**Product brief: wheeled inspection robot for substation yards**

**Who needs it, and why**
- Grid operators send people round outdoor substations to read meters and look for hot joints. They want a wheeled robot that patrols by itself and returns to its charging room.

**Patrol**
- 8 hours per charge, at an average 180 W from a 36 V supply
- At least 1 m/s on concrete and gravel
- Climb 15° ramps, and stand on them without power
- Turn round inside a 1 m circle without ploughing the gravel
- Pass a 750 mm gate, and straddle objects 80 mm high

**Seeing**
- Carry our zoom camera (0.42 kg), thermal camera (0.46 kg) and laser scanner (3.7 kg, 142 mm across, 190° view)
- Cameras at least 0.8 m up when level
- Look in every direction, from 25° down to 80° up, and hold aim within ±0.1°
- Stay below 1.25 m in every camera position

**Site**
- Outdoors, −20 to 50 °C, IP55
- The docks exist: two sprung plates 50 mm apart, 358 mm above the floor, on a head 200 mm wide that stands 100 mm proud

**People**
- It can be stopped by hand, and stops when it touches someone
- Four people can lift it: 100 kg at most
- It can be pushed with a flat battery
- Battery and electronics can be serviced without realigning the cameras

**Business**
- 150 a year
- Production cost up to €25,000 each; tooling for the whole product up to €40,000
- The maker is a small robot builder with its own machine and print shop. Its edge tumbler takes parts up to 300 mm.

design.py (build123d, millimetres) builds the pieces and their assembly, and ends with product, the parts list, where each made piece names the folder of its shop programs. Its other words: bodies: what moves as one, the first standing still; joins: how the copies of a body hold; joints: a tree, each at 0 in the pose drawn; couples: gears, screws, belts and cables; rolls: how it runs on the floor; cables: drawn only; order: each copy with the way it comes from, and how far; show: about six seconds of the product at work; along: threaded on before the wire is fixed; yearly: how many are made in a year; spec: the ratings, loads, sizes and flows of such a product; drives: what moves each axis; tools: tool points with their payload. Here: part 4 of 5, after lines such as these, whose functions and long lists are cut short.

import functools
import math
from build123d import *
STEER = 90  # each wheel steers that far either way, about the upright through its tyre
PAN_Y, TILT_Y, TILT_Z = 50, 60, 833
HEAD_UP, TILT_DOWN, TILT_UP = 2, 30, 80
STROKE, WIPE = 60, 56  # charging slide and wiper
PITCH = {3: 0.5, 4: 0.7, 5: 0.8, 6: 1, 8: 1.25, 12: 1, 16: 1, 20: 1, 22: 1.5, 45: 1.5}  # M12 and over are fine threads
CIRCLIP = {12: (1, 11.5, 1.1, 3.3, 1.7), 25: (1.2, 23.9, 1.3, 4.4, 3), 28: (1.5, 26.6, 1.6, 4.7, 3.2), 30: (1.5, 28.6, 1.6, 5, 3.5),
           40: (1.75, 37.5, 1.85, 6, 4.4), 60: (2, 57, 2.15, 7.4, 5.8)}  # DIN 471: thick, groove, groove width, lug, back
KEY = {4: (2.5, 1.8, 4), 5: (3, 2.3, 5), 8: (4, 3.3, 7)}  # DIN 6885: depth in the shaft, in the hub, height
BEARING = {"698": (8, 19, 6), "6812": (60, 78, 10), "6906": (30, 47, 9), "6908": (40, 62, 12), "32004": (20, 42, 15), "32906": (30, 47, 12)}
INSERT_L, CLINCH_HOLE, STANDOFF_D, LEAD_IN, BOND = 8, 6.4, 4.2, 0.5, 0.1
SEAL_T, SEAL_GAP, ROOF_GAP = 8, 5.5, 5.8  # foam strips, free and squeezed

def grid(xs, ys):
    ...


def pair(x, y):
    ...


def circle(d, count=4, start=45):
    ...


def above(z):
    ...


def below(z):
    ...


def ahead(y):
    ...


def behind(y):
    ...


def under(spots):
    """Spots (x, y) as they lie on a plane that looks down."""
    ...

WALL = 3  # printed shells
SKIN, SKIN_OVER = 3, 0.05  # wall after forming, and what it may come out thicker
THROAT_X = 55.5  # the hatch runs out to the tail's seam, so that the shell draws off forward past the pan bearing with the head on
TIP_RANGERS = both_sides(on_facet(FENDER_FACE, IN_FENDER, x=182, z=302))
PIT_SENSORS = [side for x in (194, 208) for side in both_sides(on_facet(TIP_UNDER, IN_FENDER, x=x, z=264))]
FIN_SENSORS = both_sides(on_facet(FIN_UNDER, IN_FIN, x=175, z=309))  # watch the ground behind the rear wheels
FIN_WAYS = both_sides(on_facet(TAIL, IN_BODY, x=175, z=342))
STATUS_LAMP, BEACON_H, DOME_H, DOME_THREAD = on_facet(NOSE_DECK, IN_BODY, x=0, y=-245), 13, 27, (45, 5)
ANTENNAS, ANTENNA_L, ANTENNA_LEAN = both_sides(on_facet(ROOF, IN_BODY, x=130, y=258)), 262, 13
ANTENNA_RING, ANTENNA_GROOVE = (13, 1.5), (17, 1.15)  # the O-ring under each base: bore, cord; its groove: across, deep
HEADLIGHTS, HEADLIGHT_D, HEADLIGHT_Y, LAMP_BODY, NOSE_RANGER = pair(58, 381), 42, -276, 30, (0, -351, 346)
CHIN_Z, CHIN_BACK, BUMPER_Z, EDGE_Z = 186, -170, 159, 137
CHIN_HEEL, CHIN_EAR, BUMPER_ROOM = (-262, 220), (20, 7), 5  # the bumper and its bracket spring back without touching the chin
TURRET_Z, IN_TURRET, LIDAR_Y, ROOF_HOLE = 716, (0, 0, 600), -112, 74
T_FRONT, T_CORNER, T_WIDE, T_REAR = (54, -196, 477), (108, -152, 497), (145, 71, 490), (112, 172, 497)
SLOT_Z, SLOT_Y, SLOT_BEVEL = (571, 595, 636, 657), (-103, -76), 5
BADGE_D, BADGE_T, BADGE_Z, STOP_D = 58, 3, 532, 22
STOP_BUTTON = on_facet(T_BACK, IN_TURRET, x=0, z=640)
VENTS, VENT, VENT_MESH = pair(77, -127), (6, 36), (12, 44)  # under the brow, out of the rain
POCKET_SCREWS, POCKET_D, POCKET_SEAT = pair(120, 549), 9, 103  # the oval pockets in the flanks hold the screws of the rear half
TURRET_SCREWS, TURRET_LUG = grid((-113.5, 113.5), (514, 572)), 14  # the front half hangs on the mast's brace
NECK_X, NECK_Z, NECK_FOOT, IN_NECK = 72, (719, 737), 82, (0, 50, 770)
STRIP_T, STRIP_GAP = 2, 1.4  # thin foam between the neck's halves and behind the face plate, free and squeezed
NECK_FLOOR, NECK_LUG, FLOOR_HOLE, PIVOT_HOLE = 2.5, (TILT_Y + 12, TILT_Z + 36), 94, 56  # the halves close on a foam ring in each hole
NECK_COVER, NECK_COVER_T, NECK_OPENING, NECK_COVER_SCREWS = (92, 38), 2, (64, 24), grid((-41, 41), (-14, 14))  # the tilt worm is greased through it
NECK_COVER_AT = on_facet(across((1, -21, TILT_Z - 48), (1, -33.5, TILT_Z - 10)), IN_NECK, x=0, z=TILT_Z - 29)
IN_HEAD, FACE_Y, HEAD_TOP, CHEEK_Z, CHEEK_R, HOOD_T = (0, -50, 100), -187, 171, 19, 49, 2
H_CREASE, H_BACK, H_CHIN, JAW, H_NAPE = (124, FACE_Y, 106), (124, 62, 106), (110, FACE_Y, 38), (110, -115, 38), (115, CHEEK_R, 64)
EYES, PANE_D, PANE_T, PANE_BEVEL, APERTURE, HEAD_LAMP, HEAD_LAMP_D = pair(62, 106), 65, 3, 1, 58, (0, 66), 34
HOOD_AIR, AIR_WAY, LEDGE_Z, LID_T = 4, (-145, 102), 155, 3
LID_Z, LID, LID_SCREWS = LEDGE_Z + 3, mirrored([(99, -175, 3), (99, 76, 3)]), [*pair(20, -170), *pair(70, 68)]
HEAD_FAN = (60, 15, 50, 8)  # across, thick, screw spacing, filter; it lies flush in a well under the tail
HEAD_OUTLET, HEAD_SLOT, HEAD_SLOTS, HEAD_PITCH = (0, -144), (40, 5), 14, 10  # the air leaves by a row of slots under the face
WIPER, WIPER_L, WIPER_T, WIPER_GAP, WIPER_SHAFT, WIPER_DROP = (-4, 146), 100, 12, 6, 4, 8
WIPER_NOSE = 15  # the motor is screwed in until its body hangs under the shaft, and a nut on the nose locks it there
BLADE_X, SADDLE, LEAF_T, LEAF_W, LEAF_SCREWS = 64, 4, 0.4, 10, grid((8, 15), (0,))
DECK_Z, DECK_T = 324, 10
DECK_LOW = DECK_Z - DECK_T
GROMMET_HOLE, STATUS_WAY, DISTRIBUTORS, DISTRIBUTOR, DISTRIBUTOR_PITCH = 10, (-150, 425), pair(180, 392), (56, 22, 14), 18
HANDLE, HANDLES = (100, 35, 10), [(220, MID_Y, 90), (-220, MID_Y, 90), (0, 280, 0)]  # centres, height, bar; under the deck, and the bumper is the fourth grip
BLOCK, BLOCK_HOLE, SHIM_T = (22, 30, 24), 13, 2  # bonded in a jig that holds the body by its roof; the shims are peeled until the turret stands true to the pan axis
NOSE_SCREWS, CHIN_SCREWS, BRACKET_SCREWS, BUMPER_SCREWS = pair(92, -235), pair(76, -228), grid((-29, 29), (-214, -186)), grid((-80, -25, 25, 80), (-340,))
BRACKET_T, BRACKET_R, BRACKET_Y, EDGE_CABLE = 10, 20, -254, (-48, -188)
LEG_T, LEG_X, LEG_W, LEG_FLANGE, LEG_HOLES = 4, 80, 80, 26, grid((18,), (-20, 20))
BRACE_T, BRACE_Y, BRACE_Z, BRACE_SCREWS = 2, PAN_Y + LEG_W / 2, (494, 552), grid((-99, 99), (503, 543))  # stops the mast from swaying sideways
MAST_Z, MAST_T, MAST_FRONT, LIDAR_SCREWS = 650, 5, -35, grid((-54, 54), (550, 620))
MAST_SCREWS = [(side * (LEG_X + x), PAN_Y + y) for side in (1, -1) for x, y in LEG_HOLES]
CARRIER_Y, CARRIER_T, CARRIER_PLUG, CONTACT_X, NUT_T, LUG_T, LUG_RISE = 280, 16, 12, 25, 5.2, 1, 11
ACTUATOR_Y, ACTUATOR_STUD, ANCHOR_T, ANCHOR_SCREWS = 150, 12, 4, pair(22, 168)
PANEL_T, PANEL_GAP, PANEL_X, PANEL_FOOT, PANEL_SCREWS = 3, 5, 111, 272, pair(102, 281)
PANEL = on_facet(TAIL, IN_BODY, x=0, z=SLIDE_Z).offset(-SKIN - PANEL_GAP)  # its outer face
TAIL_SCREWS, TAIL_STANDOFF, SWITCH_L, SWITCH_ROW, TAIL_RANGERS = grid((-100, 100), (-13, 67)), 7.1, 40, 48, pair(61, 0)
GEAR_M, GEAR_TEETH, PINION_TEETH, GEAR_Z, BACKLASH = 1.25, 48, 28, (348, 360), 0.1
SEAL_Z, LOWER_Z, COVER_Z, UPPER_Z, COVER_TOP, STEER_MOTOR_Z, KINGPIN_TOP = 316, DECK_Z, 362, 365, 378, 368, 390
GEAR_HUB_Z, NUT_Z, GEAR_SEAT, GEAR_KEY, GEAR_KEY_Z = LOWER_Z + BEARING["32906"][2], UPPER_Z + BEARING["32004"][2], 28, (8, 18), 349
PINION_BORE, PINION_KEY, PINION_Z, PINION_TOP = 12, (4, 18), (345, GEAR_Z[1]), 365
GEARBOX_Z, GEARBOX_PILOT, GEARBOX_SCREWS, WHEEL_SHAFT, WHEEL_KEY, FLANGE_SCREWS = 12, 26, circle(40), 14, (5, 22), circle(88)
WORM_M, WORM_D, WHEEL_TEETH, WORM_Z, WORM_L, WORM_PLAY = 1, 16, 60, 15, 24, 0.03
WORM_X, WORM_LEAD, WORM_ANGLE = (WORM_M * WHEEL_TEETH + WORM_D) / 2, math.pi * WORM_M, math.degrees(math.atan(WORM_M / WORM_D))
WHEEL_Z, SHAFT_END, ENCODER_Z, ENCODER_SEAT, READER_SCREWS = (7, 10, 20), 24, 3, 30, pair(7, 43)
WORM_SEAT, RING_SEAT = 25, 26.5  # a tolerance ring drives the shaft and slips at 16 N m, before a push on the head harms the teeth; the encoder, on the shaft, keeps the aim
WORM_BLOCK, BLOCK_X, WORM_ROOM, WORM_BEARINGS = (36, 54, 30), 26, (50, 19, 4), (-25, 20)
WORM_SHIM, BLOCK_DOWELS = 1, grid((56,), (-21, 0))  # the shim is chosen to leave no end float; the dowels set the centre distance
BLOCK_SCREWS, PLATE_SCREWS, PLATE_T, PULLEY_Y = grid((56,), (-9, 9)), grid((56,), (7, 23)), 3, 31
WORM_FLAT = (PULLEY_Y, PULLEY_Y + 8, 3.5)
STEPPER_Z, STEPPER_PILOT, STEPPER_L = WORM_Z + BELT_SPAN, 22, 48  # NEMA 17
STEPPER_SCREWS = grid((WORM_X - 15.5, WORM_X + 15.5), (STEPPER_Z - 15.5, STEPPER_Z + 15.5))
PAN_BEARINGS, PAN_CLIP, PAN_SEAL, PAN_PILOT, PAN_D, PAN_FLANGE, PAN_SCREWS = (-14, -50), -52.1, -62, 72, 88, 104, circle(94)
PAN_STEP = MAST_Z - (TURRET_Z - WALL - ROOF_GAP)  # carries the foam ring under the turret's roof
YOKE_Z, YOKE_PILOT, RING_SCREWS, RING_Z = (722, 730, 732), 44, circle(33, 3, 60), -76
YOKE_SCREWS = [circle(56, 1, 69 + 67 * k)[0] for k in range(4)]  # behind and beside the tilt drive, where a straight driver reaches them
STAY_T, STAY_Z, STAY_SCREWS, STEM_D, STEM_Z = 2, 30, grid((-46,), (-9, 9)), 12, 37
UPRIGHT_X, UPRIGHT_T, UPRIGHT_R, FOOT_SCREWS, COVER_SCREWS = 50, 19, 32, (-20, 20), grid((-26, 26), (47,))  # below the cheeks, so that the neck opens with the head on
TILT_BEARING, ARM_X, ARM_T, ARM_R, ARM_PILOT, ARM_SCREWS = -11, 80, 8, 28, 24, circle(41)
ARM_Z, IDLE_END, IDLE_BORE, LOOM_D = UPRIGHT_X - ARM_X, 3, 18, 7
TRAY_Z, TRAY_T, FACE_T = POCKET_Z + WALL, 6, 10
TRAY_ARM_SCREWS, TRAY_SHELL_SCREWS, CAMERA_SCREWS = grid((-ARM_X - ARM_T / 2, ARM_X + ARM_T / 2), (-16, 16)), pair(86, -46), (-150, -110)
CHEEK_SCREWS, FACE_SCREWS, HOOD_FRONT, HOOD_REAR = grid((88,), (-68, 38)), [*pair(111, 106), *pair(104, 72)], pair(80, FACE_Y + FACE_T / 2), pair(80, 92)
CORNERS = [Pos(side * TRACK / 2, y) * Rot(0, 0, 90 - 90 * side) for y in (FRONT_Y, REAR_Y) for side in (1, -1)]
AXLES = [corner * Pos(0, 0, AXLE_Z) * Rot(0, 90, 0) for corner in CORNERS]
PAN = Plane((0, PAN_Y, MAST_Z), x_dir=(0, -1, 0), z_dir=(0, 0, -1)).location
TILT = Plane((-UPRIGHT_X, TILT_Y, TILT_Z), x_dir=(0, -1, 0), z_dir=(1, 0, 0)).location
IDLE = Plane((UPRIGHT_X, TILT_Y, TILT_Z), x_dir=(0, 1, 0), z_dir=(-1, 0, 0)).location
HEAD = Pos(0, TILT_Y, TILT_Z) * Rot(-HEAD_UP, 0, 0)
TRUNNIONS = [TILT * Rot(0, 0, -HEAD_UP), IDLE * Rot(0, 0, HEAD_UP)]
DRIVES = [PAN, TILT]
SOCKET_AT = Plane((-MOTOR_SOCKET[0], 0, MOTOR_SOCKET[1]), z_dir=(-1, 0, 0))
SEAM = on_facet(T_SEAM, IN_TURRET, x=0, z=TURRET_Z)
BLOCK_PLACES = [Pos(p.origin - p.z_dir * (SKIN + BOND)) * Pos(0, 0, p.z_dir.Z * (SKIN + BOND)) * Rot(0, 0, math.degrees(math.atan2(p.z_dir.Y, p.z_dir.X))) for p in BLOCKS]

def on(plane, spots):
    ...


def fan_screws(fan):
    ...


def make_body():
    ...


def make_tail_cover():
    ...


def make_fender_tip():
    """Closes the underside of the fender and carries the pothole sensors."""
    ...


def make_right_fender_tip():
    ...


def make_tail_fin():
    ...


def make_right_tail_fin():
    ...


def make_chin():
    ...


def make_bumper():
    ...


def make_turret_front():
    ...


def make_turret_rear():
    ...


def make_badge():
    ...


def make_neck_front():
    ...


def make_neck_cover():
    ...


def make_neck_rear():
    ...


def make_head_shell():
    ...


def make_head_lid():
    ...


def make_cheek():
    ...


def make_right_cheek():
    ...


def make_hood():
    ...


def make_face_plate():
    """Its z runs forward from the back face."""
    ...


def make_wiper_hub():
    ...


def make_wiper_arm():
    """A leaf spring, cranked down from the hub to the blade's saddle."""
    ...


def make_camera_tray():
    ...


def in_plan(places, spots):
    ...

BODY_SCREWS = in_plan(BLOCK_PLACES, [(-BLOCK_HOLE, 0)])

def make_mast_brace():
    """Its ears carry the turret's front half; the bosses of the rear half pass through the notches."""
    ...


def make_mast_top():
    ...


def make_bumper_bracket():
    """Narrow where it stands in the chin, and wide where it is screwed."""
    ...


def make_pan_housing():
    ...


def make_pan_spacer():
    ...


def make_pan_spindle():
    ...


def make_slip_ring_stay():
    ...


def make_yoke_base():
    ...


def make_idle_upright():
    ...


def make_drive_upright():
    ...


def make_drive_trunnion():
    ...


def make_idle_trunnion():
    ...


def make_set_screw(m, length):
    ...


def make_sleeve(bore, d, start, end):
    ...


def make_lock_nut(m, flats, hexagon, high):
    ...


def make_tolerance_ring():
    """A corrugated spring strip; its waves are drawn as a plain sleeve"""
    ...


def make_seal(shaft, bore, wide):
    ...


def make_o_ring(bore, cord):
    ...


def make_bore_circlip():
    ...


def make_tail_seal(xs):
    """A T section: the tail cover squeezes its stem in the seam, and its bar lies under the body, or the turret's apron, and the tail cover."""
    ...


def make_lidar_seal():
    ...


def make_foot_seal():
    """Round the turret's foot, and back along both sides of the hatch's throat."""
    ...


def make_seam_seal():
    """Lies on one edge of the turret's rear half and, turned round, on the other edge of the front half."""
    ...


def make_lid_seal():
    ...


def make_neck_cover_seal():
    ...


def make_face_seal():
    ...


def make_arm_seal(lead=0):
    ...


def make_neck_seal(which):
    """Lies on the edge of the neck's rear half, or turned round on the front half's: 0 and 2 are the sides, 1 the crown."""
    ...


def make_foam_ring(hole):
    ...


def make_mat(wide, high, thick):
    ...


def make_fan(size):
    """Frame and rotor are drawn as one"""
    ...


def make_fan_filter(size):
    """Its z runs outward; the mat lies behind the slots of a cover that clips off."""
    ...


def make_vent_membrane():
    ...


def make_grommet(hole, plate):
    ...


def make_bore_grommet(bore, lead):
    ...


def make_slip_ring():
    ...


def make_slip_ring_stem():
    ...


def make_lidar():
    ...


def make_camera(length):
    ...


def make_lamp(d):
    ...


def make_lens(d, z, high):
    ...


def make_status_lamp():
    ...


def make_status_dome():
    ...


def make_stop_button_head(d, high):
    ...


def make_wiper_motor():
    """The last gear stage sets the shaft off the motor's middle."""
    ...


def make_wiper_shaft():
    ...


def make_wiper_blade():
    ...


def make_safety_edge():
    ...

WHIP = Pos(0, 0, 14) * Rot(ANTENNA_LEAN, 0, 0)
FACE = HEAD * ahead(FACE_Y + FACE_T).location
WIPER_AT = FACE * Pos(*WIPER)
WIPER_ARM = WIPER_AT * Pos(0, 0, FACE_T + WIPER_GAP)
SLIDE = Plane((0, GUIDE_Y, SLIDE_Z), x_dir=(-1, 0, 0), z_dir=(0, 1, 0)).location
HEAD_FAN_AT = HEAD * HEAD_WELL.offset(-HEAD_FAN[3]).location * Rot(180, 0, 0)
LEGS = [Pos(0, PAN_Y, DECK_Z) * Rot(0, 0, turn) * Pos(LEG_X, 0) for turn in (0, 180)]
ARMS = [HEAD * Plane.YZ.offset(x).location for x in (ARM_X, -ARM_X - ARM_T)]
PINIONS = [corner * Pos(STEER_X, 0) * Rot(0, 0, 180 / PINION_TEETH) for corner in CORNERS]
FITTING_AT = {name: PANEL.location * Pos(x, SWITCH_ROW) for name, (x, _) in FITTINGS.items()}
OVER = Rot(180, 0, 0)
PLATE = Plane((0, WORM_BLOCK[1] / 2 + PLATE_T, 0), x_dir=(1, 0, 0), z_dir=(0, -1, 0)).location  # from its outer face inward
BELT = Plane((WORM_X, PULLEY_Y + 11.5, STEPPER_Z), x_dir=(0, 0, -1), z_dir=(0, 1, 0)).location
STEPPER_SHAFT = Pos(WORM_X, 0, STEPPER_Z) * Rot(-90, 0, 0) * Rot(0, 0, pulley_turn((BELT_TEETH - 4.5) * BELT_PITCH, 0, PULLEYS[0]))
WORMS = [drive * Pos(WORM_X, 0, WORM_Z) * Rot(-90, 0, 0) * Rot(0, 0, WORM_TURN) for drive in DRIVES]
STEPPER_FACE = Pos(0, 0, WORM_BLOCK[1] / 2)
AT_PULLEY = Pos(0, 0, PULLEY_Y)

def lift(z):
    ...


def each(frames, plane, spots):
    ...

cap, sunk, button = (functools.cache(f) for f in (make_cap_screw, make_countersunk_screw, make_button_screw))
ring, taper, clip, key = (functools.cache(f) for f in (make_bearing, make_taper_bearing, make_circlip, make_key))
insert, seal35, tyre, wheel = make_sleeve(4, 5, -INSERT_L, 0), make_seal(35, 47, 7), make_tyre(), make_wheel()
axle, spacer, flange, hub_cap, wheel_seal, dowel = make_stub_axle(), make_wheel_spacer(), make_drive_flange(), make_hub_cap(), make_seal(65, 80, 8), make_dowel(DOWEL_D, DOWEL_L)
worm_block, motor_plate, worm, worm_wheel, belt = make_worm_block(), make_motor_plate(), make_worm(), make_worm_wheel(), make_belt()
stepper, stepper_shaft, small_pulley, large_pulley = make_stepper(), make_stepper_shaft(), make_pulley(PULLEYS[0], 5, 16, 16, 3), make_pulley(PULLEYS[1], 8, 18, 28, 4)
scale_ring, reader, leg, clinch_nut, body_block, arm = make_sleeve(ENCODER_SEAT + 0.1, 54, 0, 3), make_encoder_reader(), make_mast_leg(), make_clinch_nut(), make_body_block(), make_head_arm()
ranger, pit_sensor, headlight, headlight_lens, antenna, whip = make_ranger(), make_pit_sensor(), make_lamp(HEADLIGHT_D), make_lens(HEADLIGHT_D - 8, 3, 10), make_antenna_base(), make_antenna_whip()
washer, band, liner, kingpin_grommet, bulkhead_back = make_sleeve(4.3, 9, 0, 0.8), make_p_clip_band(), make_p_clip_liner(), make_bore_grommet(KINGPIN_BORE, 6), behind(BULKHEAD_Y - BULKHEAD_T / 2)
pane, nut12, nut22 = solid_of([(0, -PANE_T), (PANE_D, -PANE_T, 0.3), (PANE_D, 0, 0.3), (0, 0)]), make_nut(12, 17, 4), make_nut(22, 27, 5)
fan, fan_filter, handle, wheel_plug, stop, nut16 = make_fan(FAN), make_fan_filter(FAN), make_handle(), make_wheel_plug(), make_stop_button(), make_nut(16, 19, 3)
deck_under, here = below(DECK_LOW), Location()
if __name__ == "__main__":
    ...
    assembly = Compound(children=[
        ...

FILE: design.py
        *[p * ranger for p in (*on(ahead(NOSE_RANGER[1]), [NOSE_RANGER[::2]]), *(plane.location for plane in TIP_RANGERS), *on(PANEL, TAIL_RANGERS))],  # Range sensor
        here * make_chin(),  # Chin-1
        *[p * washer for p in on(below(DECK_LOW - CHIN_EAR[1]), under(CHIN_SCREWS))],  # Chin washer
        *[p * cap(4, 16) for p in on(below(DECK_LOW - CHIN_EAR[1] - 0.8), under(CHIN_SCREWS))],  # Chin screw
        here * make_bumper_bracket(),  # Bumper bracket-1
        *[p * cap(6, 20) for p in on(below(DECK_LOW - BRACKET_T), under(BRACKET_SCREWS))],  # Bracket screw
        here * make_bumper(),  # Bumper-1
        *[p * cap(6, 20) for p in on(below(BUMPER_Z - BRACKET_T), under(BUMPER_SCREWS))],  # Bumper screw
        here * make_safety_edge(),  # Safety edge-1
        *[p * leg for p in LEGS],  # Mast leg
        *[p * clinch_nut for p in each(LEGS, above(LEG_T), LEG_HOLES) + each(LEGS, below(MAST_Z - DECK_Z - LEG_T), LEG_HOLES)],  # Mast nut
        *[p * cap(5, 20) for p in on(deck_under, under(MAST_SCREWS)) + on(above(MAST_Z + MAST_T), MAST_SCREWS)],  # Mast screw
        here * make_mast_brace(),  # Mast brace-1
        *[p * button(5, 16) for p in on(behind(BRACE_Y + BRACE_T), BRACE_SCREWS)],  # Brace screw
        *[p * make_lock_nut(5, 8, 4.7, 6.2) for p in on(ahead(BRACE_Y - LEG_T), BRACE_SCREWS)],  # Brace nut
        here * make_mast_top(),  # Mast top-1
        Pos(0, LIDAR_Y) * make_lidar(),  # Lidar-1
        Pos(0, LIDAR_Y) * make_lidar_seal(),  # Lidar seal-1
        *[p * cap(6, 12) for p in on(behind(MAST_FRONT + MAST_T), LIDAR_SCREWS)],  # Lidar screw
        PAN * make_pan_housing(),  # Pan housing-1
        *[p * sunk(5, 16) for p in each([PAN], Plane.XY, PAN_SCREWS)],  # Pan housing screw
        *[PAN * lift(z) * ring("6908", True) for z in PAN_BEARINGS],  # Pan bearing outer ring
        *[PAN * lift(z) * ring("6908", False) for z in PAN_BEARINGS],  # Pan bearing inner ring
        PAN * make_pan_spacer(),  # Pan spacer-1
        PAN * lift(PAN_CLIP) * make_bore_circlip(),  # Pan housing circlip-1
        PAN * lift(PAN_SEAL) * make_seal(45, 62, 8),  # Pan seal-1
        PAN * lift(PAN_STEP) * make_sleeve(PAN_PILOT, PAN_D, -SEAL_T, 0),  # Turret seal-1
        PAN * make_pan_spindle(),  # Pan spindle-1
        PAN * lift(-1.9) * clip(40),  # Spindle circlip-1
        PAN * make_slip_ring(),  # Slip ring-1
        PAN * make_slip_ring_stem(),  # Slip ring stem-1
        *[p * cap(3, 8) for p in each([PAN], below(RING_Z - 2.5), RING_SCREWS)],  # Slip ring screw
        PAN * make_slip_ring_stay(),  # Slip ring stay-1
        *[PAN * lift(z) * nut12 for z in (STAY_Z - STAY_T / 2 - 4, STAY_Z + STAY_T / 2)],  # Stem nut
        *[p * cap(4, 6) for p in each([PAN], above(STAY_T), STAY_SCREWS)],  # Stay screw
        *[d * make_tolerance_ring() for d in DRIVES],  # Tolerance ring
        *[d * worm_wheel for d in DRIVES],  # Worm wheel
        *[d * lift(ENCODER_Z) * scale_ring for d in DRIVES],  # Encoder ring
        *[d * lift(WHEEL_Z[2] + 0.1) * clip(WORM_SEAT) for d in DRIVES],  # Worm wheel circlip
        *[d * reader for d in DRIVES],  # Encoder read head
        *[p * cap(3, 12) for p in each(DRIVES, above(8), READER_SCREWS)],  # Encoder screw
        *[d * worm_block for d in DRIVES],  # Worm block
        *[w * worm for w in WORMS],  # Worm
        *[w * lift(z) * ring("698", True) for w in WORMS for z in WORM_BEARINGS],  # Worm bearing outer ring
        *[w * lift(z) * ring("698", False) for w in WORMS for z in WORM_BEARINGS],  # Worm bearing inner ring
        *[w * lift(WORM_BLOCK[1] / 2) * make_sleeve(13, 19, -WORM_SHIM, 0) for w in WORMS],  # Worm shim
        *[d * PLATE * motor_plate for d in DRIVES],  # Motor plate
        *[p * cap(4, 10) for p in each([d * PLATE for d in DRIVES], below(0), under(PLATE_SCREWS))],  # Motor plate screw
        *[d * Pos(WORM_X, 0, STEPPER_Z) * Rot(-90, 0, 0) * STEPPER_FACE * stepper for d in DRIVES],  # Stepper motor
        *[d * STEPPER_SHAFT * STEPPER_FACE * stepper_shaft for d in DRIVES],  # Stepper shaft
        *[p * cap(3, 6) for p in each([d * PLATE for d in DRIVES], below(0), under(STEPPER_SCREWS))],  # Stepper screw
        *[d * STEPPER_SHAFT * AT_PULLEY * small_pulley for d in DRIVES],  # Motor pulley
        *[d * STEPPER_SHAFT * AT_PULLEY * Pos(7, 0, 3.5) * Rot(0, 90, 0) * make_set_screw(3, 5) for d in DRIVES],  # Motor pulley screw
        *[w * AT_PULLEY * large_pulley for w in WORMS],  # Worm pulley
        *[w * AT_PULLEY * Pos(WORM_FLAT[2] + 5, 0, 3.5) * Rot(0, 90, 0) * make_set_screw(4, 5) for w in WORMS],  # Worm pulley screw
        *[d * BELT * belt for d in DRIVES],  # Belt
        *[p * dowel for p in each(DRIVES, above(-MAST_T), BLOCK_DOWELS)],  # Block dowel
        *[p * cap(5, 16) for p in each([PAN], below(-MAST_T), BLOCK_SCREWS)],  # Pan block screw
        *[p * cap(5, 20) for p in each([TILT], below(-10), BLOCK_SCREWS)],  # Tilt block screw
        here * make_body(),  # Body-1
        here * make_tail_seal((THROAT_X, 300)),  # Left tail seal-1
        here * make_tail_seal((-300, -THROAT_X)),  # Right tail seal-1
        here * make_tail_seal((-THROAT_X, THROAT_X)),  # Apron seal-1
        here * make_tail_cover(),  # Tail cover-1
        *[p * button(4, 10) for p in on(PANEL.offset(PANEL_GAP + SKIN), TAIL_SCREWS)],  # Tail screw
        here * make_fender_tip(),  # Left fender tip-1
        here * make_right_fender_tip(),  # Right fender tip-1
        here * make_tail_fin(),  # Left tail fin-1
        here * make_right_tail_fin(),  # Right tail fin-1
        *[p * body_block for p in BLOCK_PLACES],  # Body block
        *[p * make_sleeve(5, 6, -INSERT_L, 0) for p in each(BLOCK_PLACES, below(0), [(-BLOCK_HOLE, 0)])],  # Body insert
        *[p * make_sleeve(6.4, 14, 0, SHIM_T) for p in each(BLOCK_PLACES, below(0), [(-BLOCK_HOLE, 0)])],  # Body shim
        *[p * cap(5, 20) for p in on(deck_under, under(BODY_SCREWS))],  # Body screw
        *[plane.location * pit_sensor for plane in PIT_SENSORS + FIN_SENSORS],  # Pothole sensor
        *[plane.location * OVER * make_grommet(GROMMET_HOLE, SKIN + SKIN_OVER) for plane in FIN_WAYS],  # Tail grommet
        STATUS_LAMP.location * make_status_lamp(),  # Status lamp-1

        STATUS_LAMP.location * lift(BEACON_H) * make_status_dome(),  # Status lamp dome-1
        STATUS_LAMP.location * lift(-SKIN) * OVER * nut22,  # Status lamp nut-1
        *[plane.location * lift(ANTENNA_GROOVE[1] / 2) * make_o_ring(*ANTENNA_RING) for plane in ANTENNAS],  # Antenna O-ring
        *[plane.location * antenna for plane in ANTENNAS],  # Antenna base
        *[plane.location * WHIP * whip for plane in ANTENNAS],  # Antenna
        *[plane.location * lift(-SKIN - SKIN_OVER) * OVER * nut12 for plane in ANTENNAS],  # Antenna nut
        here * make_foot_seal(),  # Turret foot seal-1
        here * make_turret_front(),  # Turret front-1
        here * make_turret_rear(),  # Turret rear-1
        *[SEAM.location * Rot(0, turn, 0) * make_seam_seal() for turn in (0, 180)],  # Turret seam seal
        *[p * insert for p in on(behind(BRACE_Y), TURRET_SCREWS + POCKET_SCREWS)],  # Turret insert
        *[p * button(4, 10) for p in on(behind(BRACE_Y + BRACE_T), TURRET_SCREWS)],  # Turret screw
        *[p * cap(4, 20) for p in on(behind(POCKET_SEAT), POCKET_SCREWS)],  # Pocket screw
        *[p * make_vent_membrane() for p in on(above(SLOT_Z[3] + WALL), VENTS)],  # Vent membrane
        ahead(T_FRONT[1]).location * Pos(0, BADGE_Z) * make_badge(),  # Badge-1
        STOP_BUTTON.location * stop,  # Emergency stop-1
        STOP_BUTTON.location * make_stop_button_head(32, 16),  # Emergency stop button-1
        *[p * lift(-WALL) * OVER * nut22 for p in (STOP_BUTTON.location, FITTING_AT["stop"])],  # Emergency stop nut
        here * make_yoke_base(),  # Yoke base-1
        Pos(0, PAN_Y, YOKE_Z[0]) * make_foam_ring(FLOOR_HOLE),  # Neck floor seal-1
        *[p * sunk(4, 16) for p in on(above(YOKE_Z[2]), in_plan([PAN], YOKE_SCREWS))],  # Yoke screw
        TILT * make_drive_upright(),  # Drive upright-1
        IDLE * make_idle_upright(),  # Idle upright-1
        *[p * sunk(5, 16) for p in on(below(YOKE_Z[0]), under(in_plan([TILT, IDLE], [(x, 0, -UPRIGHT_T / 2) for x in FOOT_SCREWS])))],  # Upright screw
        *[u * lift(TILT_BEARING) * ring("6906", True) for u in (TILT, IDLE)],  # Tilt bearing outer ring
        *[u * lift(TILT_BEARING) * ring("6906", False) for u in (TILT, IDLE)],  # Tilt bearing inner ring
        *[u * lift(-UPRIGHT_T) * seal35 for u in (TILT, IDLE)],  # Tilt seal
        *[u * lift(-UPRIGHT_T) * make_foam_ring(PIVOT_HOLE) for u in (TILT, IDLE)],  # Neck pivot seal
        TRUNNIONS[0] * make_drive_trunnion(),  # Drive trunnion-1
        TRUNNIONS[1] * make_idle_trunnion(),  # Idle trunnion-1
        TRUNNIONS[1] * lift(IDLE_END) * make_bore_grommet(IDLE_BORE, LOOM_D),  # Trunnion grommet-1
        *[t * lift(-1.9) * clip(30) for t in TRUNNIONS],  # Trunnion circlip
        here * make_neck_front(),  # Neck front-1
        here * make_neck_rear(),  # Neck rear-1
        NECK_COVER_AT.location * make_neck_cover(),  # Neck cover-1
        NECK_COVER_AT.location * lift(-NECK_COVER_T) * make_neck_cover_seal(),  # Neck cover seal-1
        *[p * make_sleeve(3, 4, -4, 0) for p in on(NECK_COVER_AT.offset(-NECK_COVER_T), NECK_COVER_SCREWS)],  # Neck cover insert
        *[p * button(3, 6) for p in on(NECK_COVER_AT, NECK_COVER_SCREWS)],  # Neck cover screw
        *[p * sunk(3, 8) for p in each([TILT, IDLE], below(UPRIGHT_X - NECK_X), under(COVER_SCREWS))],  # Neck screw
        Pos(0, TILT_Y) * make_neck_seal(1),  # Neck top seal-1
        *[Pos(0, TILT_Y) * Rot(0, 0, turn) * make_neck_seal(2) for turn in (0, 180)],  # Neck side seal
        behind(TILT_Y - STRIP_GAP / 2).location * Pos(0, NECK_LUG[1]) * insert,  # Neck insert-1
        behind(NECK_LUG[0]).location * Pos(0, NECK_LUG[1]) * cap(4, 20),  # Neck top screw-1
        *[p * arm for p in ARMS],  # Head arm
        *[p * cap(4, 12) for p in each(TRUNNIONS, below(ARM_Z - ARM_T), ARM_SCREWS)],  # Arm screw
        HEAD * make_arm_seal(LOOM_D),  # Cable seal-1
        HEAD * Rot(0, 0, 180) * make_arm_seal(),  # Arm seal-1
        HEAD * make_head_shell(),  # Head shell-1
        *[p * insert for p in each([HEAD], above(TRAY_Z), TRAY_SHELL_SCREWS) + each([HEAD], above(HEAD_TOP - HOOD_T), HOOD_REAR) + each([HEAD], above(LID_Z), LID_SCREWS)],  # Head insert
        *[p * insert for p in each([HEAD_FAN_AT], below(HEAD_FAN[1]), fan_screws(HEAD_FAN))],  # Head fan insert
        HEAD_FAN_AT * make_fan(HEAD_FAN),  # Head fan-1
        HEAD_FAN_AT * OVER * make_fan_filter(HEAD_FAN),  # Head fan filter-1
        *[p * button(4, 30) for p in each([HEAD_FAN_AT], below(-HEAD_FAN[3]), fan_screws(HEAD_FAN))],  # Head fan screw
        HEAD * make_cheek(),  # Left cheek-1
        HEAD * make_right_cheek(),  # Right cheek-1
        *[p * insert for p in each([HEAD], above(CHEEK_Z), [(side * x, y) for side in (1, -1) for x, y in CHEEK_SCREWS])],  # Cheek insert
        *[p * cap(4, 10) for p in each([HEAD], above(CHEEK_Z + WALL), [(side * x, y) for side in (1, -1) for x, y in CHEEK_SCREWS])],  # Cheek screw
        FACE * make_face_plate(),  # Face plate-1
        FACE * make_face_seal(),  # Face seal-1
        *[p * cap(3, 12) for p in each([FACE], below(-5 - STRIP_GAP), under(FACE_SCREWS))],  # Face screw
        HEAD * Pos(*HEAD_OUTLET, H_CHIN[2] + WALL) * make_mat(148, 50, 2),  # Head outlet filter-1
        FACE * Pos(*EYES[0], FACE_T) * pane,  # Camera window-1
        FACE * Pos(*EYES[1], FACE_T) * pane,  # Thermal window-1
        FACE * Pos(*HEAD_LAMP, FACE_T) * make_lamp(HEAD_LAMP_D),  # Head lamp-1
        FACE * Pos(*HEAD_LAMP, FACE_T) * make_lens(HEAD_LAMP_D - 8, 3, 7),  # Head lamp lens-1
        WIPER_AT * make_wiper_motor(),  # Wiper motor-1
        WIPER_AT * make_wiper_shaft(),  # Wiper shaft-1
        WIPER_AT * lift(FACE_T) * nut12,  # Wiper motor nut-1
        WIPER_ARM * make_wiper_hub(),  # Wiper hub-1
        WIPER_ARM * make_wiper_arm(),  # Wiper arm-1
        *[p * button(3, 4) for p in each([WIPER_ARM], above(WIPER_T + LEAF_T), LEAF_SCREWS) + each([WIPER_ARM], above(SADDLE + LEAF_T), [(BLADE_X, 0)])],  # Wiper arm screw
        WIPER_ARM * Pos(-9.5, 0, WIPER_T / 2) * Rot(0, -90, 0) * make_set_screw(3, 8),  # Wiper screw-1
        WIPER_ARM * make_wiper_blade(),  # Wiper blade-1
        HEAD * lift(TRAY_Z) * make_camera_tray(),  # Camera tray-1
        *[p * cap(4, 14) for p in each([HEAD], above(TRAY_Z + TRAY_T), TRAY_ARM_SCREWS + TRAY_SHELL_SCREWS)],  # Tray screw
        HEAD * Pos(EYES[0][0], 0) * make_camera(116),  # Zoom camera-1
        HEAD * Pos(EYES[1][0], 0) * make_camera(100),  # Thermal camera-1
        *[p * cap(4, 12) for p in each([HEAD], below(TRAY_Z), under(grid([x for x, _ in EYES], CAMERA_SCREWS)))],  # Camera screw
        HEAD * make_lid_seal(),  # Lid seal-1
        HEAD * lift(LID_Z) * make_head_lid(),  # Head lid-1
        *[p * button(4, 10) for p in each([HEAD], above(LID_Z + LID_T), LID_SCREWS)],  # Lid screw
        HEAD * make_hood(),  # Hood-1
        *[p * button(4, 8) for p in each([HEAD], above(HEAD_TOP), HOOD_FRONT + HOOD_REAR)],  # Hood screw
    ])

# ================================================================ product
BLUE, BLACK = "#3f9fd0 paint", "black paint"
AL, SHEET_AL = "aluminium 6061-T6", "aluminium 5052-H32"
CORNER_NAMES = ("front left", "front right", "rear left", "rear right")
UP, DOWN, FORE, AFT, LEFT, RIGHT = [0, 0, 1], [0, 0, -1], [0, -1, 0], [0, 1, 0], [1, 0, 0], [-1, 0, 0]


def point(frame, *spot):
    return [round(v, 3) for v in (frame * Pos(*spot)).position]


def way(frame, *toward):
    return [round(v, 5) for v in (frame * Pos(*toward)).position - frame.position]


def copies(name, count, group=0):
    return [f"{name}-{group * count + k + 1}" for k in range(count)]


def of(k, *names):
    """The copies of corner or drive k: a name, or (name, count)."""
    return [copy for name in names for copy in (copies(*name, k) if isinstance(name, tuple) else copies(name, 1, k))]


def rings(name, number):
    return [f"{name} outer ring-{number}", f"{name} inner ring-{number}"]


def made(material, finish, *names):
    return {name: {"folder": name.lower().replace(" ", "_").replace("-", "_"), "material": material, "finish": finish} for name in names}


def bought(what, *names, **more):
    return {name: {"bought": what, **more} for name in names}


def unit(what, name, finish, grams, material="aluminium", **more):
    return bought(what, name, finish=finish, grams=grams, material=material, **more)


def threads(m, plane, spots, depth, male=False):
    return [{"male": male, "d": m, "pitch": PITCH[m], "from": point(p, 0, 0, 0), "to": point(p, 0, 0, -depth)} for p in on(plane, spots)]


def stem(m, top, depth, male=True):
    return threads(m, above(top), [(0, 0)], depth, male)


def bearing(number, name, grams, kind="deep groove ball bearing {}-2RS", outer=0.6):
    bore, d, wide = BEARING[number]
    what = f"{kind.format(number)}, {bore} x {d} x {wide}"
    return {**unit(what, f"{name} outer ring", "steel", outer * grams, "bearing steel"), **unit(what, f"{name} inner ring", "steel", (1 - outer) * grams, "bearing steel")}


def circlip(d, *names):
    thick, floor, wide = CIRCLIP[d][:3]
    return bought(f"shaft circlip DIN 471 {d} x {thick}, groove {floor} x {wide}", *names, material="spring steel", finish="blackened steel", flexible=True)


def parallel_key(size, *names):
    return bought(f"round-ended key {size[0]} x {KEY[size[0]][2]} x {size[1]} to DIN 6885", *names, material="steel C45", finish="steel")


def lip_seal(size, grams, *names):
    return bought(f"rotary shaft seal {size}, type AS, nbr", *names, material="rubber", finish="black rubber", grams=grams)


def foam_strip(size, name, grams):
    return unit(f"self-adhesive foam sealing strip {size}, EPDM", name, "black foam", grams, "foam")


def foam_cut(size, name, grams):
    return unit(f"self-adhesive foam gasket {size}, closed-cell EPDM", name, "black foam", grams, "foam")


def grommet(size, name):
    return unit(f"push-in sealing grommet for {size}, EPDM", name, "black rubber", 1, "rubber")


WHEEL_MOTOR = "planetary servo gearmotor 52 mm, 36 V 200 W, 35:1, 15 N m rated, 30 N m peak, 86 rpm, with encoder and spring-applied brake 24 V 6 W, 17 N m at the shaft, hybrid socket M12, IP65"
STEERING_MOTOR = "planetary servo gearmotor 42 mm, 36 V 40 W, 104:1, 8 N m rated, 16 N m peak, 30 rpm, with absolute encoder"
# At 24 V the stepper gives 0.33 N m at the tilt's full speed and 0.18 at the pan's; through 120:1 at 35 % that is 14 and 7.5 N m.
STEPPER = "stepper motor NEMA 17, 48 long, 1.8 degrees, 2 A, 0.59 N m"
ENCODER = "absolute magnetic ring encoder 17 bit, bore 30, RS-485, 5 V"
SLIP_RING = "capsule slip ring 22 mm with stem M12 x 1, 12 ways 2 A and two Ethernet channels"
ACTUATOR = "in-line linear actuator 24 V 10 W, 100 N, stroke 60, 10 mm/s, self-locking, stud M12 x 1, with RS-485 driver, potentiometer and limit switches"
WIPER_MOTOR = "geared servo motor 25 mm, 24 V 3 W, 0.4 N m, 30 rpm, with RS-485 driver, encoder and sealed nose M12 x 1"
P_CLIP = "P-clip 6 mm, band 12 wide, rubber-lined steel, M5"
E_STOP, TAIL_STOP = "emergency stop button 22 mm, low profile, 2 NC contacts, IP65", "emergency stop button 22 mm, mushroom 40, 2 NC contacts, IP65"
BEACON, AERIAL = "LED dome indicator 54 mm, green, 24 V 1 W, stem M22, screw-on dome, IP67", "glass-fibre antenna 5.8 GHz, 260 long, hinged bulkhead base M12 with O-ring groove"
HEADLIGHT, FILL_LAMP = "LED headlight 42 mm, 24 V 3 W, IP67", "LED lamp 34 mm, 24 V 3 W, IP67"
TAPER = "taper roller bearing {}, greased"

pieces = {
    **made("ASA", BLUE, "Body", "Tail cover", "Belly pan", "Left fender tip", "Right fender tip", "Left tail fin", "Right tail fin", "Nose", "Chin", "Turret front", "Turret rear",
           "Neck front", "Neck rear", "Head shell", "Left cheek", "Right cheek"),
    **made("ASA", "black plastic", "Body block"),
    **made(SHEET_AL, BLUE, "Hood", "Neck cover"),
    **made(AL, BLUE, "Face plate", "Bumper"),
    **made(SHEET_AL, "white paint", "Badge"),
    **made(SHEET_AL, BLACK, "Rear panel"),
    **made(SHEET_AL, "aluminium", "Bulkhead", "Mast leg", "Mast brace", "Mast top", "Battery strap", "Slip ring stay", "Actuator bracket", "Head lid"),
    **made(AL, BLACK, "Deck", "Wiper hub"),
    **made("stainless spring steel 301", BLACK, "Wiper arm"),
    **made("aluminium 6063-T6", "dark grey aluminium", "Slide sleeve"),
    **made(AL, "aluminium", "Steering housing", "Steering cover", "Wheel spacer", "Hub cap", "Pan housing", "Pan spacer", "Yoke base", "Drive upright", "Idle upright",
           "Worm block", "Head arm", "Camera tray"),
    **made("aluminium 7075-T6", "dark grey aluminium", "Stub axle"),
    **made("aluminium 7075-T6", BLACK, "Drive flange"),
    **made("aluminium A356", BLACK, "Wheel"),
    **made("structural steel S355", BLACK, "Fork", "Bumper bracket"),
    **made("structural steel S355", "zinc steel", "Motor plate"),
    **made("mild steel S235", "zinc steel", "Battery cradle"),
    **made("alloy steel 42CrMo4", "nickel", "Kingpin"),
    **made("alloy steel 42CrMo4", "blackened steel", "Steering gear", "Steering pinion"),
    **made("alloy steel 42CrMo4", "steel", "Worm"),
    **made("stainless steel 303", "stainless steel", "Pan spindle", "Drive trunnion", "Idle trunnion"),
    **made("acetal (POM)", "black plastic", "Guide block"),
    **made("phenolic laminate", "black plastic", "Contact carrier"),
    **made("copper", "nickel", "Charging contact"),
    **made("FR4", "green plastic", "Power board", "Pan-tilt board"),
    **bought("ISO4762 M3x6", "Stepper screw"), **bought("ISO4762 M3x8", "Board screw", "Slip ring screw"), **bought("ISO4762 M3x12", "Encoder screw", "Face screw"),
    **bought("ISO4762 M4x6", "Stay screw"), **bought("ISO4762 M4x10", "Motor plate screw", "Cheek screw", "Unit screw"), **bought("ISO4762 M4x12", "Arm screw", "Camera screw"), **bought("ISO4762 M4x14", "Tray screw"),
    **bought("ISO4762 M4x16", "Chin screw"), **bought("ISO4762 M4x20", "Nose screw", "Pocket screw", "Neck top screw"), **bought("ISO4762 M4x45", "Fan screw"),
    **bought("ISO4762 M5x8", "Strap screw", "Bulkhead screw"), **bought("ISO4762 M5x12", "Cradle screw", "Panel screw", "Actuator screw"),
    **bought("ISO4762 M5x16", "Pan block screw"), **bought("ISO4762 M5x20", "Tilt block screw", "Mast screw", "Body screw"),
    **bought("ISO4762 M5x25", "Guide screw"), **bought("ISO4762 M5x60", "Housing screw"),
    **bought("ISO4762 M6x12", "Lidar screw"), **bought("ISO4762 M6x16", "Axle screw"), **bought("ISO4762 M6x20", "Bumper screw", "Bracket screw"),
    **bought("ISO10642 M3x8", "Neck screw"), **bought("ISO10642 M4x12", "Steering motor screw"), **bought("ISO10642 M4x16", "Yoke screw"), **bought("ISO10642 M4x16", "Flange screw", finish="blackened steel"),
    **bought("ISO10642 M5x16", "Wheel motor screw", "Pan housing screw", "Upright screw"), **bought("ISO10642 M6x20", "Fork screw", "Handle screw"),
    **bought("ISO7380 M3x4", "Wiper arm screw"), **bought("ISO7380 M4x8", "Hood screw", finish=BLUE), **bought("ISO7380 M4x10", "Tail screw", finish=BLUE),
    **bought("ISO7380 M3x6", "Neck cover screw"), **bought("ISO7380 M4x10", "Turret screw", "Lid screw"), **bought("ISO7380 M4x30", "Head fan screw"), **bought("ISO7380 M5x8", "Clip screw"), **bought("ISO7380 M5x16", "Brace screw"),
    **bought("ISO7380 M5x25", "Carrier screw"), **bought("STUD M4x12", "Belly stud"), **bought("ISO7089 M4", "Belly washer", "Chin washer"), **bought("ISO10511 M4", "Belly nut"), **bought("ISO7040 M5", "Brace nut"),
    **bought("ISO4026 M3x5", "Motor pulley screw"), **bought("ISO4026 M4x5", "Worm pulley screw"), **bought("ISO4026 M3x8", "Wiper screw"),
    **bought("ISO4032 M6", "Contact nut"), **bought("DIN137 M6", "Contact washer"), **bought("ISO2338 4x12", "Housing dowel", "Block dowel"), **bought("ISO2338 6x16", "Stop pin"),
    **bought("CLINCH M5", "Mast nut"), **bought("STANDOFF M3x20", "Standoff"), **bought("STANDOFF M4x8", "Tail standoff"),
    **bought("INSERT M3x4", "Neck cover insert"), **bought("INSERT M4x8", "Nose insert", "Turret insert", "Neck insert", "Head insert", "Head fan insert", "Cheek insert"), **bought("INSERT M5x8", "Body insert"),
    **bought("panel nut M22 x 1.5", "Status lamp nut", "Emergency stop nut", material="brass", finish="nickel", threads=stem(22, 5, 5, False)),
    **bought("panel nut M16 x 1", "Panel nut", material="brass", finish="nickel", threads=stem(16, 3, 3, False)),
    **bought("panel nut M12 x 1", "Antenna nut", "Stem nut", "Main switch nut", "Fuse holder nut", "Distributor nut", "Actuator nut", "Wiper motor nut", material="brass", finish="nickel", threads=stem(12, 4, 4, False)),
    **unit("self-locking slotted shaft nut M20 x 1, 32 x 7.6", "Kingpin nut", "zinc steel", 22, "steel", threads=stem(20, 7.6, 7.6, False)),
    **unit("shim ring DIN 988 13 x 19, chosen from 0.9 to 1.1", "Worm shim", "steel", 1, "steel"), **unit("peelable shim 6.4 x 14 x 2", "Body shim", "aluminium", 1),
    **unit("crimp ring lug M6 for 2.5 mm2, bent 90 degrees", "Contact lug", "nickel", 2, "copper"),
    **bearing("32906", "Lower kingpin bearing", 72, TAPER, 0.35), **bearing("32004", "Upper kingpin bearing", 97, TAPER, 0.35), **bearing("6812", "Wheel bearing", 105),
    **bearing("6908", "Pan bearing", 112), **bearing("6906", "Tilt bearing", 45), **bearing("698", "Worm bearing", 7),
    **circlip(12, "Pinion circlip"), **circlip(WORM_SEAT, "Worm wheel circlip"), **circlip(GEAR_SEAT, "Gear circlip"), **circlip(30, "Trunnion circlip"),
    **circlip(40, "Spindle circlip"), **circlip(60, "Axle circlip"),
    **bought("bore circlip DIN 472 62 x 2, groove 65 x 2.15", "Pan housing circlip", material="spring steel", finish="blackened steel", flexible=True),
    **parallel_key(GEAR_KEY, "Kingpin key"), **parallel_key(PINION_KEY, "Pinion key"), **parallel_key(WHEEL_KEY, "Wheel key"),
    **lip_seal("35 x 47 x 7", 11, "Kingpin seal", "Tilt seal"), **lip_seal("65 x 80 x 8", 27, "Wheel seal"), **lip_seal("45 x 62 x 8", 25, "Pan seal"),
    **bought("ORING 13x1.5", "Antenna O-ring", material="rubber EPDM"),
    **unit("tolerance ring 25 x 10 for a 26.5 bore, slips at 16 N m", "Tolerance ring", "stainless steel", 2, "stainless steel"),
    **unit(P_CLIP, "Cable clip", "zinc steel", 4.4, "zinc steel"), **unit(P_CLIP, "Cable clip liner", "black rubber", 0.7, "rubber", flexible=True),
    **unit("throated worm wheel, module 1, 60 teeth, for a right-hand single-start worm of 16, low backlash, CuSn12, bored to order", "Worm wheel", "bronze", 215, "phosphor bronze"),
    **unit("foam-filled rubber tyre 280 x 76, block tread, for a 194 rim", "Tyre", "black rubber", 1700, "rubber"),
    **unit(WHEEL_MOTOR, "Wheel motor", BLACK, 1750, threads=threads(5, above(GEARBOX_Z), GEARBOX_SCREWS, 10) + threads(12, SOCKET_AT, [(0, 0)], 10)), **unit(WHEEL_MOTOR, "Wheel motor shaft", "steel", 40, "steel"),
    **unit("keyed hybrid plug M12 x 1, 15 across, moulded on its lead, three poles 16 A and eight for brake and encoder, IP67", "Wheel motor plug", "black plastic", 18, "PA6", threads=stem(12, 0, 8)),
    **unit("bow handle, 100 between centres, 35 high, bar 10, tapped M6, 1000 N", "Handle", "blackened steel", 90, "steel", threads=threads(6, Plane.XY, pair(HANDLE[0] / 2, 0), 13)),
    **unit(STEERING_MOTOR, "Steering motor", BLACK, 640, threads=threads(4, below(0), circle(35), 9)), **unit(STEERING_MOTOR, "Steering motor shaft", "steel", 25, "steel"),
    **unit(STEPPER, "Stepper motor", BLACK, 384, threads=threads(3, Plane.XY, grid((-15.5, 15.5), (-15.5, 15.5)), 4.5)), **unit(STEPPER, "Stepper shaft", "steel", 6, "steel"),
    **unit("timing pulley GT2, 20 teeth, 6 mm belt, bore 5", "Motor pulley", "aluminium", 6, threads=threads(3, Plane.YZ.offset(8), [(0, 3.5)], 5.5)),
    **unit("timing pulley GT2, 40 teeth, 6 mm belt, bore 8", "Worm pulley", "aluminium", 15, threads=threads(4, Plane.YZ.offset(9), [(0, 3.5)], 5)),
    **unit("timing belt GT2, 2 mm pitch, 6 wide, endless, 158 long, 79 teeth", "Belt", "black rubber", 2, "rubber", flexible=True),
    **unit(ENCODER, "Encoder ring", "dark grey plastic", 22, "steel"), **unit(ENCODER, "Encoder read head", "black plastic", 8, "PA6"),
    **unit(SLIP_RING, "Slip ring", "black plastic", 45, "PA6"), **unit(SLIP_RING, "Slip ring stem", "aluminium", 20, threads=stem(STEM_D, STEM_Z, 16)),
    **unit("lithium iron phosphate battery 36 V 50 Ah, with protection board, charge gauge on CAN, 40 A slow fuse, thermistor and heating film, charges to 55 C and discharges to 60 C", "Battery", "dark grey paint", 16000, "steel"),
    **unit("locking angled battery plug, two poles 70 A, two for charging 15 A and four for CAN, IP67", "Battery plug", "black plastic", 70, "PA6"),
    **foam_strip("3 x 3", "Belly seal", 3), **foam_strip("5 x 5", "Turret foot seal", 5), **foam_strip("10 x 8", "Deck seal", 18), **foam_strip("8 x 7", "Port seal", 4), **foam_strip("6 x 5", "Slide seal", 2),
    **foam_strip("8 x 8", "Lidar seal", 6), **foam_strip("8 x 8", "Turret seal", 3), **foam_strip("4 x 4", "Lid seal", 2),
    **foam_strip("T section 16 x 4.5, stem 2.5", "Left tail seal", 2.5), **foam_strip("T section 16 x 4.5, stem 2.5", "Right tail seal", 2.5), **foam_strip("T section 16 x 4.5, stem 2.5", "Apron seal", 1),
    **foam_strip("3 x 2", "Face seal", 1), **foam_strip("3 x 2", "Neck top seal", 0.3), **foam_strip("3 x 2", "Neck side seal", 0.2),
    **foam_strip("3 x 2", "Neck cover seal", 0.3), **foam_strip("3 x 2", "Turret seam seal", 0.4),
    **foam_cut("88 x 96 x 3", "Neck floor seal", 1), **foam_cut("50 x 58 x 3", "Neck pivot seal", 0.5), **foam_cut("25.5 x 62 x 10", "Arm seal", 2), **foam_cut("25.5 x 62 x 10 with a hole of 7", "Cable seal", 2),
    **unit("axial fan 80 x 25, 24 V 6 W, 110 m3/h, 150 Pa, with thermistor, IP55", "Fan", "black plastic", 110, "PA6"), **unit("fan filter guard 80 with a mat that clips out, IP55", "Fan filter", "black plastic", 30, "PA6"),
    **unit("axial fan 60 x 15, 12 V 3 W, 45 m3/h, 90 Pa, with thermistor, IP55", "Head fan", "black plastic", 45, "PA6"), **unit("fan filter guard 60 with a mat that clips out, IP55", "Head fan filter", "black plastic", 15, "PA6"),
    **unit("self-adhesive filter frame 250 x 89 x 2 with a water-repellent mat that clips out, IP55", "Outlet filter", "black plastic", 25, "PET"),
    **unit("self-adhesive filter frame 148 x 50 x 2 with a water-repellent mat that clips out, IP55", "Head outlet filter", "black plastic", 6, "PET"),
    **unit("three-way sensor distributor, M8 sockets, neck M12 x 1, IP67", "Sensor distributor", "black plastic", 25, "PA6", threads=stem(12, 0, 10)),
    **unit("self-adhesive edge seal for 2 sheet, foam bead 12 x 8, EPDM", "Bulkhead seal", "black foam", 25, "foam"),
    **unit("self-adhesive water-repellent polyester vent mesh 44 x 12, IP55", "Vent membrane", "black plastic", 0.2, "PET"),
    **grommet("a 10 hole in 10 plate, one lead of 3", "Deck grommet"), **grommet("a 10 hole in 2 sheet, one lead of 3", "Bulkhead grommet"),
    **grommet("an 18 bore, one lead of 7", "Trunnion grommet"), **grommet("a 16 bore, slit, one lead of 6", "Kingpin grommet"), **grommet("a 10 hole in 3 sheet, one lead of 3", "Tail grommet"),
    **unit("self-adhesive foam pad 40 x 146 x 4.5", "Battery pad", "black foam", 4, "foam"),
    **unit("push-pull circuit breaker 10 A, 50 V DC, neck M12 x 1, IP65", "Main switch", "black plastic", 30, "PA6", threads=stem(12, 7, 7 + PANEL_T)),
    **unit("momentary push button 16 mm, one changeover contact 24 V 3 A, IP65", "Brake release button", "yellow plastic", 15, "PA6", threads=stem(16, 0, 14)),
    **unit("keyed four-pole panel socket 16 mm, 60 V 7 A, with screw cap, IP67", "Service socket", "nickel", 25, "brass", threads=stem(16, 0, 14)),
    **unit("panel fuse holder 12 mm with a fuse 5 x 20, 1.6 A, IP67", "Fuse holder", "black plastic", 10, "PA6", threads=stem(12, 0, 14)),
    **unit("fanless computer 24 V 35 W, with inertial sensor, CAN, RS-485 and Ethernet", "Computer", BLACK, 1300),
    **unit("two-axis servo drive 24 to 48 V, 15 A and 4 A peak, CAN, with soft start, safe torque off, forward inhibit, reverse limit, brake output and brake release input", "Servo drive", "dark grey paint", 280),
    **unit("DC contactor 48 V 80 A, coil 24 V 3 W, with mirror contact", "Contactor", "black plastic", 250, "PA6"),
    **unit("DC-DC converter 30 to 50 V in, 24 V 8 A out", "Converter 24 V", "aluminium", 220),
    **unit("DC-DC converter 30 to 50 V in, 12 V 5 A out", "Converter 12 V", "aluminium", 220),
    **unit("5.8 GHz wireless bridge 24 V 8 W", "Radio bridge", "light grey paint", 260),
    **unit("five-port Ethernet switch 24 V 3 W", "Ethernet switch", "dark grey paint", 240),
    **unit(ACTUATOR, "Charging actuator", "aluminium", 260, threads=stem(ACTUATOR_STUD, 0, 10)),
    **unit(ACTUATOR, "Charging actuator rod", "stainless steel", 50, "stainless steel", threads=stem(5, CARRIER_Y - ACTUATOR_Y, 12, False)),
    **unit("2D lidar scanner 190 degrees, 25 Hz, 80 m, 24 V 22 W, IP67", "Lidar", "#17130f plastic", 3700, threads=threads(6, behind(MAST_FRONT - LIDAR_Y), LIDAR_SCREWS, 10)),
    **unit("zoom camera 1080p 30x, 12 V 5 W, Ethernet", "Zoom camera", BLACK, 420, threads=threads(4, below(TRAY_Z + TRAY_T), under(grid((0,), CAMERA_SCREWS)), 8)),
    **unit("thermal camera 640 x 480 with motor focus, 12 V 4 W, Ethernet", "Thermal camera", BLACK, 460, threads=threads(4, below(TRAY_Z + TRAY_T), under(grid((0,), CAMERA_SCREWS)), 8)),
    **unit("coated glass window 65 x 3", "Camera window", "#221f22 plastic", 25, "glass"), **unit("coated germanium window 65 x 3", "Thermal window", "#3b3434 plastic", 53, "glass"),
    **unit(HEADLIGHT, "Headlight", "chrome", 45), **unit(HEADLIGHT, "Headlight lens", "#eef2f6 plastic", 8, "PC"),
    **unit(FILL_LAMP, "Head lamp", "chrome", 38), **unit(FILL_LAMP, "Head lamp lens", "#eef2f6 plastic", 4, "PC"),
    **unit(BEACON, "Status lamp", "black plastic", 35, "PC", threads=stem(22, 0, 16) + stem(DOME_THREAD[0], BEACON_H + DOME_THREAD[1], DOME_THREAD[1])),
    **unit(BEACON, "Status lamp dome", "#7df0a0 plastic", 15, "PC", threads=threads(DOME_THREAD[0], below(0), [(0, 0)], DOME_THREAD[1] + 3)),
    **unit(E_STOP, "Emergency stop", "yellow plastic", 22, "PA6", threads=stem(22, 0, 22)), **unit(E_STOP, "Emergency stop button", "red plastic", 8, "PA6"),
    **unit(TAIL_STOP, "Tail emergency stop", "yellow plastic", 22, "PA6", threads=stem(22, 0, 22)), **unit(TAIL_STOP, "Tail emergency stop button", "red plastic", 14, "PA6"),
    **unit(AERIAL, "Antenna base", "nickel", 35, "brass", threads=stem(12, 0, 12)), **unit(AERIAL, "Antenna", "white plastic", 40, "glass fibre"),
    **unit("ultrasonic range sensor 18 mm, 24 V 0.3 W, RS-485 and a normally closed contact, IP67", "Range sensor", "black plastic", 12, "ABS"),
    **unit("infrared distance sensor 10 mm, 24 V 0.2 W, RS-485, IP67", "Pothole sensor", "black plastic", 4, "ABS"),
    **unit("self-adhesive safety edge 20 x 22, trips at 2, overtravel 12, normally closed, 24 V", "Safety edge", "black rubber", 140, "rubber"),
    **unit(WIPER_MOTOR, "Wiper motor", "steel", 95, "steel", threads=stem(12, WIPER_NOSE, WIPER_NOSE)), **unit(WIPER_MOTOR, "Wiper shaft", "steel", 3, "steel"),
    **unit("wiper blade 72 long with a rocking saddle M3", "Wiper blade", "black rubber", 3, "rubber", threads=threads(3, above(SADDLE), [(BLADE_X, 0)], 5)),
}

for name in ("Belly stud", "Belly washer", "Belly nut", "Neck screw", "Bumper screw", "Axle screw", "Fork screw", "Clip screw", "Unit screw", "Body screw", "Housing screw", "Carrier screw",
             "Nose screw", "Bulkhead screw", "Guide screw", "Wiper screw", "Wiper arm screw", "Fan screw", "Neck top screw", "Bracket screw", "Chin screw", "Chin washer",
             "Handle screw", "Pocket screw", "Neck cover screw", "Head fan screw", "Lid screw"):
    pieces[name]["finish"] = "stainless steel"  # these stand in the weather
pieces["Wiper arm"]["flexible"] = True
pieces["Kingpin"]["threads"] = stem(20, KINGPIN_TOP, KINGPIN_TOP - NUT_Z + 2)

bodies, joints, couples, drives, joins, order = {"chassis": ["Deck-1"]}, [], [], [], [], []


def hinge(name, base, copies_moved, frame, axis=(0, 0, 1), **more):
    bodies[name] = copies_moved
    joints.append({"name": name, "type": "hinge", "on": base, "moves": name, "at": point(frame, 0, 0, 0), "axis": way(frame, *axis), **more})


def join(how, host, *guests):
    joins.extend([guest, host, how] for guest in guests)


def put(names, toward=None, travel=40, **more):
    return {"put": [names] if isinstance(names, str) else names, **({"from": toward, "travel": travel} if toward else {}), **more}


def group(name, toward, travel, *steps):
    return [{"group": name, "steps": [s for step in steps for s in (step if isinstance(step, list) else [step])]}, put(f"@{name}", toward, travel)]


def back(toward):
    return [-v for v in toward]


for k, (corner, axle_frame, name) in enumerate(zip(CORNERS, AXLES, CORNER_NAMES)):
    hinge(f"{name} steering", "chassis", of(k, "Kingpin", "Kingpin key", "Steering gear", "Stop pin", "Gear circlip", "Kingpin nut", "Lower kingpin bearing inner ring", "Upper kingpin bearing inner ring",
                                            "Kingpin grommet", "Fork", ("Fork screw", 4), "Cable clip", "Cable clip liner", "Clip screw", "Stub axle", ("Axle screw", 4), "Wheel motor", "Wheel motor plug", ("Wheel motor screw", 4), ("Wheel bearing inner ring", 2), "Axle circlip"),
          corner * lift(GEAR_Z[0]), range=[-STEER, STEER])
    hinge(f"{name} pinion", "chassis", of(k, "Steering motor shaft", "Pinion key", "Steering pinion", "Pinion circlip"), PINIONS[k] * lift(GEAR_Z[0]))
    hinge(f"{name} wheel", f"{name} steering", of(k, "Wheel", "Tyre", "Wheel seal", ("Wheel bearing outer ring", 2), "Wheel spacer", "Wheel motor shaft", "Wheel key", "Drive flange", ("Flange screw", 4), "Hub cap"),
          axle_frame, (0, 0, 1 - 2 * (k % 2)))
    couples.append({"follows": f"{name} pinion", "drive": f"{name} steering", "ratio": -GEAR_TEETH / PINION_TEETH, "between": of(k, "Steering pinion", "Steering gear")})
    drives.append({"joint": f"{name} steering", "by": of(k, "Steering motor", "Steering motor shaft"), "rated": 12, "peak": 24, "speed": 100})
    drives.append({"joint": f"{name} wheel", "by": of(k, "Wheel motor", "Wheel motor shaft"), "rated": 15, "peak": 30, "speed": 514, "brake": True})
    join("press", *of(k, "Steering housing", "Lower kingpin bearing outer ring", "Kingpin seal", ("Housing dowel", 2)))
    join("press", *of(k, "Steering cover", "Upper kingpin bearing outer ring"))
    join("press", *of(k, "Wheel", "Wheel seal", ("Wheel bearing outer ring", 2)))
    join("glue", *of(k, "Wheel", "Tyre"))
    join("press", *of(k, "Drive flange", "Hub cap"))
    join("press", *of(k, "Kingpin", "Lower kingpin bearing inner ring", "Kingpin grommet"))
    join("press", *of(k, "Steering gear", "Stop pin"))

hinge("pan", "chassis", ["Pan spindle-1", *copies("Pan bearing inner ring", 2), "Spindle circlip-1", "Slip ring-1", *copies("Slip ring screw", 3), *of(0, "Worm wheel", "Tolerance ring", "Encoder ring", "Worm wheel circlip"),
                         "Yoke base-1", *copies("Yoke screw", 4), "Drive upright-1", "Idle upright-1", *copies("Upright screw", 4), *copies("Tilt bearing outer ring", 2), *copies("Tilt seal", 2),
                         "Neck front-1", "Neck rear-1", *copies("Neck screw", 4), "Neck insert-1", "Neck top screw-1", *copies("Tilt block screw", 2),
                         "Neck floor seal-1", "Neck top seal-1", *copies("Neck side seal", 2), *copies("Neck pivot seal", 2),
                         "Neck cover-1", "Neck cover seal-1", *copies("Neck cover insert", 4), *copies("Neck cover screw", 4),
                         *of(1, ("Block dowel", 2), "Worm shim", "Encoder read head", ("Encoder screw", 2), "Worm block", ("Worm bearing outer ring", 2), "Motor plate", ("Motor plate screw", 2), "Stepper motor", ("Stepper screw", 4), "Belt")], PAN, (0, 0, -1))
# At 80 degrees the head's tail passes at least 10 over the turret's roof, whichever way the head looks
hinge("tilt", "pan", ["Drive trunnion-1", "Idle trunnion-1", *copies("Tilt bearing inner ring", 2), *copies("Trunnion circlip", 2), *of(1, "Worm wheel", "Tolerance ring", "Encoder ring", "Worm wheel circlip"),
                      *copies("Head arm", 2), *copies("Arm screw", 8), "Head shell-1", *copies("Head insert", 8), "Left cheek-1", "Right cheek-1", *copies("Cheek insert", 4), *copies("Cheek screw", 4),
                      "Face plate-1", *copies("Face screw", 4), "Camera window-1", "Thermal window-1", "Head lamp-1", "Head lamp lens-1", "Wiper motor-1", "Wiper motor nut-1", "Camera tray-1", *copies("Tray screw", 6),
                      "Zoom camera-1", "Thermal camera-1", *copies("Camera screw", 4), "Lid seal-1", "Head lid-1", *copies("Lid screw", 4), "Hood-1", *copies("Hood screw", 4),
                      "Head fan-1", "Head fan filter-1", *copies("Head fan insert", 4), *copies("Head fan screw", 4),
                      "Trunnion grommet-1", "Cable seal-1", "Arm seal-1", "Face seal-1", "Head outlet filter-1"], TILT, (0, 0, -1), range=[-TILT_DOWN - HEAD_UP, TILT_UP - HEAD_UP])
for k, (frame, name, base, shaft, rated, peak, speed) in enumerate(((PAN, "pan", "chassis", "Pan spindle-1", 5, 10, 60), (TILT, "tilt", "pan", "Drive trunnion-1", 7, 11, 30))):
    hinge(f"{name} worm", base, of(k, "Worm", ("Worm bearing inner ring", 2), "Worm pulley", "Worm pulley screw"), WORMS[k])
    hinge(f"{name} motor", base, of(k, "Stepper shaft", "Motor pulley", "Motor pulley screw"), frame * STEPPER_SHAFT * STEPPER_FACE)
    couples.append({"follows": f"{name} worm", "drive": name, "ratio": WHEEL_TEETH, "between": of(k, "Worm", "Worm wheel")})
    couples.append({"follows": f"{name} motor", "drive": f"{name} worm", "between": of(k, "Motor pulley", "Worm pulley"), "belt": f"Belt-{k + 1}"})
    drives.append({"joint": name, "by": of(k, "Stepper motor", "Stepper shaft"), "rated": rated, "peak": peak, "speed": speed})
    join("glue", shaft, *of(k, "Encoder ring"))
    join("press", *of(k, "Tolerance ring", "Worm wheel"), shaft)
    join("press", *of(k, "Worm", ("Worm bearing inner ring", 2)))
hinge("wiper", "tilt", ["Wiper shaft-1", "Wiper hub-1", "Wiper arm-1", *copies("Wiper arm screw", 3), "Wiper screw-1", "Wiper blade-1"], WIPER_ARM, (0, 0, -1), range=[0, WIPE])
bodies["charging slide"] = ["Charging actuator rod-1", "Contact carrier-1", "Carrier screw-1", "Slide sleeve-1", *of(0, ("Charging contact", 2), ("Contact nut", 4), ("Contact lug", 2), ("Contact washer", 2))]
joints.append({"name": "charging slide", "type": "slide", "on": "chassis", "moves": "charging slide", "at": point(SLIDE, 0, 0, 0), "axis": AFT, "range": [0, STROKE]})
drives += [{"joint": "wiper", "by": ["Wiper motor-1", "Wiper shaft-1"], "rated": 0.4, "peak": 0.8, "speed": 180},
           {"joint": "charging slide", "by": ["Charging actuator-1", "Charging actuator rod-1"], "rated": 100, "peak": 150, "speed": 10}]

join("press", "Deck-1", *copies("Standoff", 8))
join("press", "Rear panel-1", *copies("Tail standoff", 4))
join("glue", "Contact carrier-1", "Slide sleeve-1")
join("press", "Battery-1", "Battery plug-1")
join("press", "Mast top-1", *copies("Block dowel", 2))
join("press", "Drive upright-1", *copies("Block dowel", 2, 1))
join("press", "Battery cradle-1", *copies("Belly stud", 4))
join("glue", "Deck-1", "Deck seal-1")
join("glue", "Bulkhead-1", "Bulkhead seal-1", "Outlet filter-1")
join("glue", "Rear panel-1", "Port seal-1", "Slide seal-1", "Range sensor-4", "Range sensor-5")
join("glue", "Lidar-1", "Lidar seal-1")
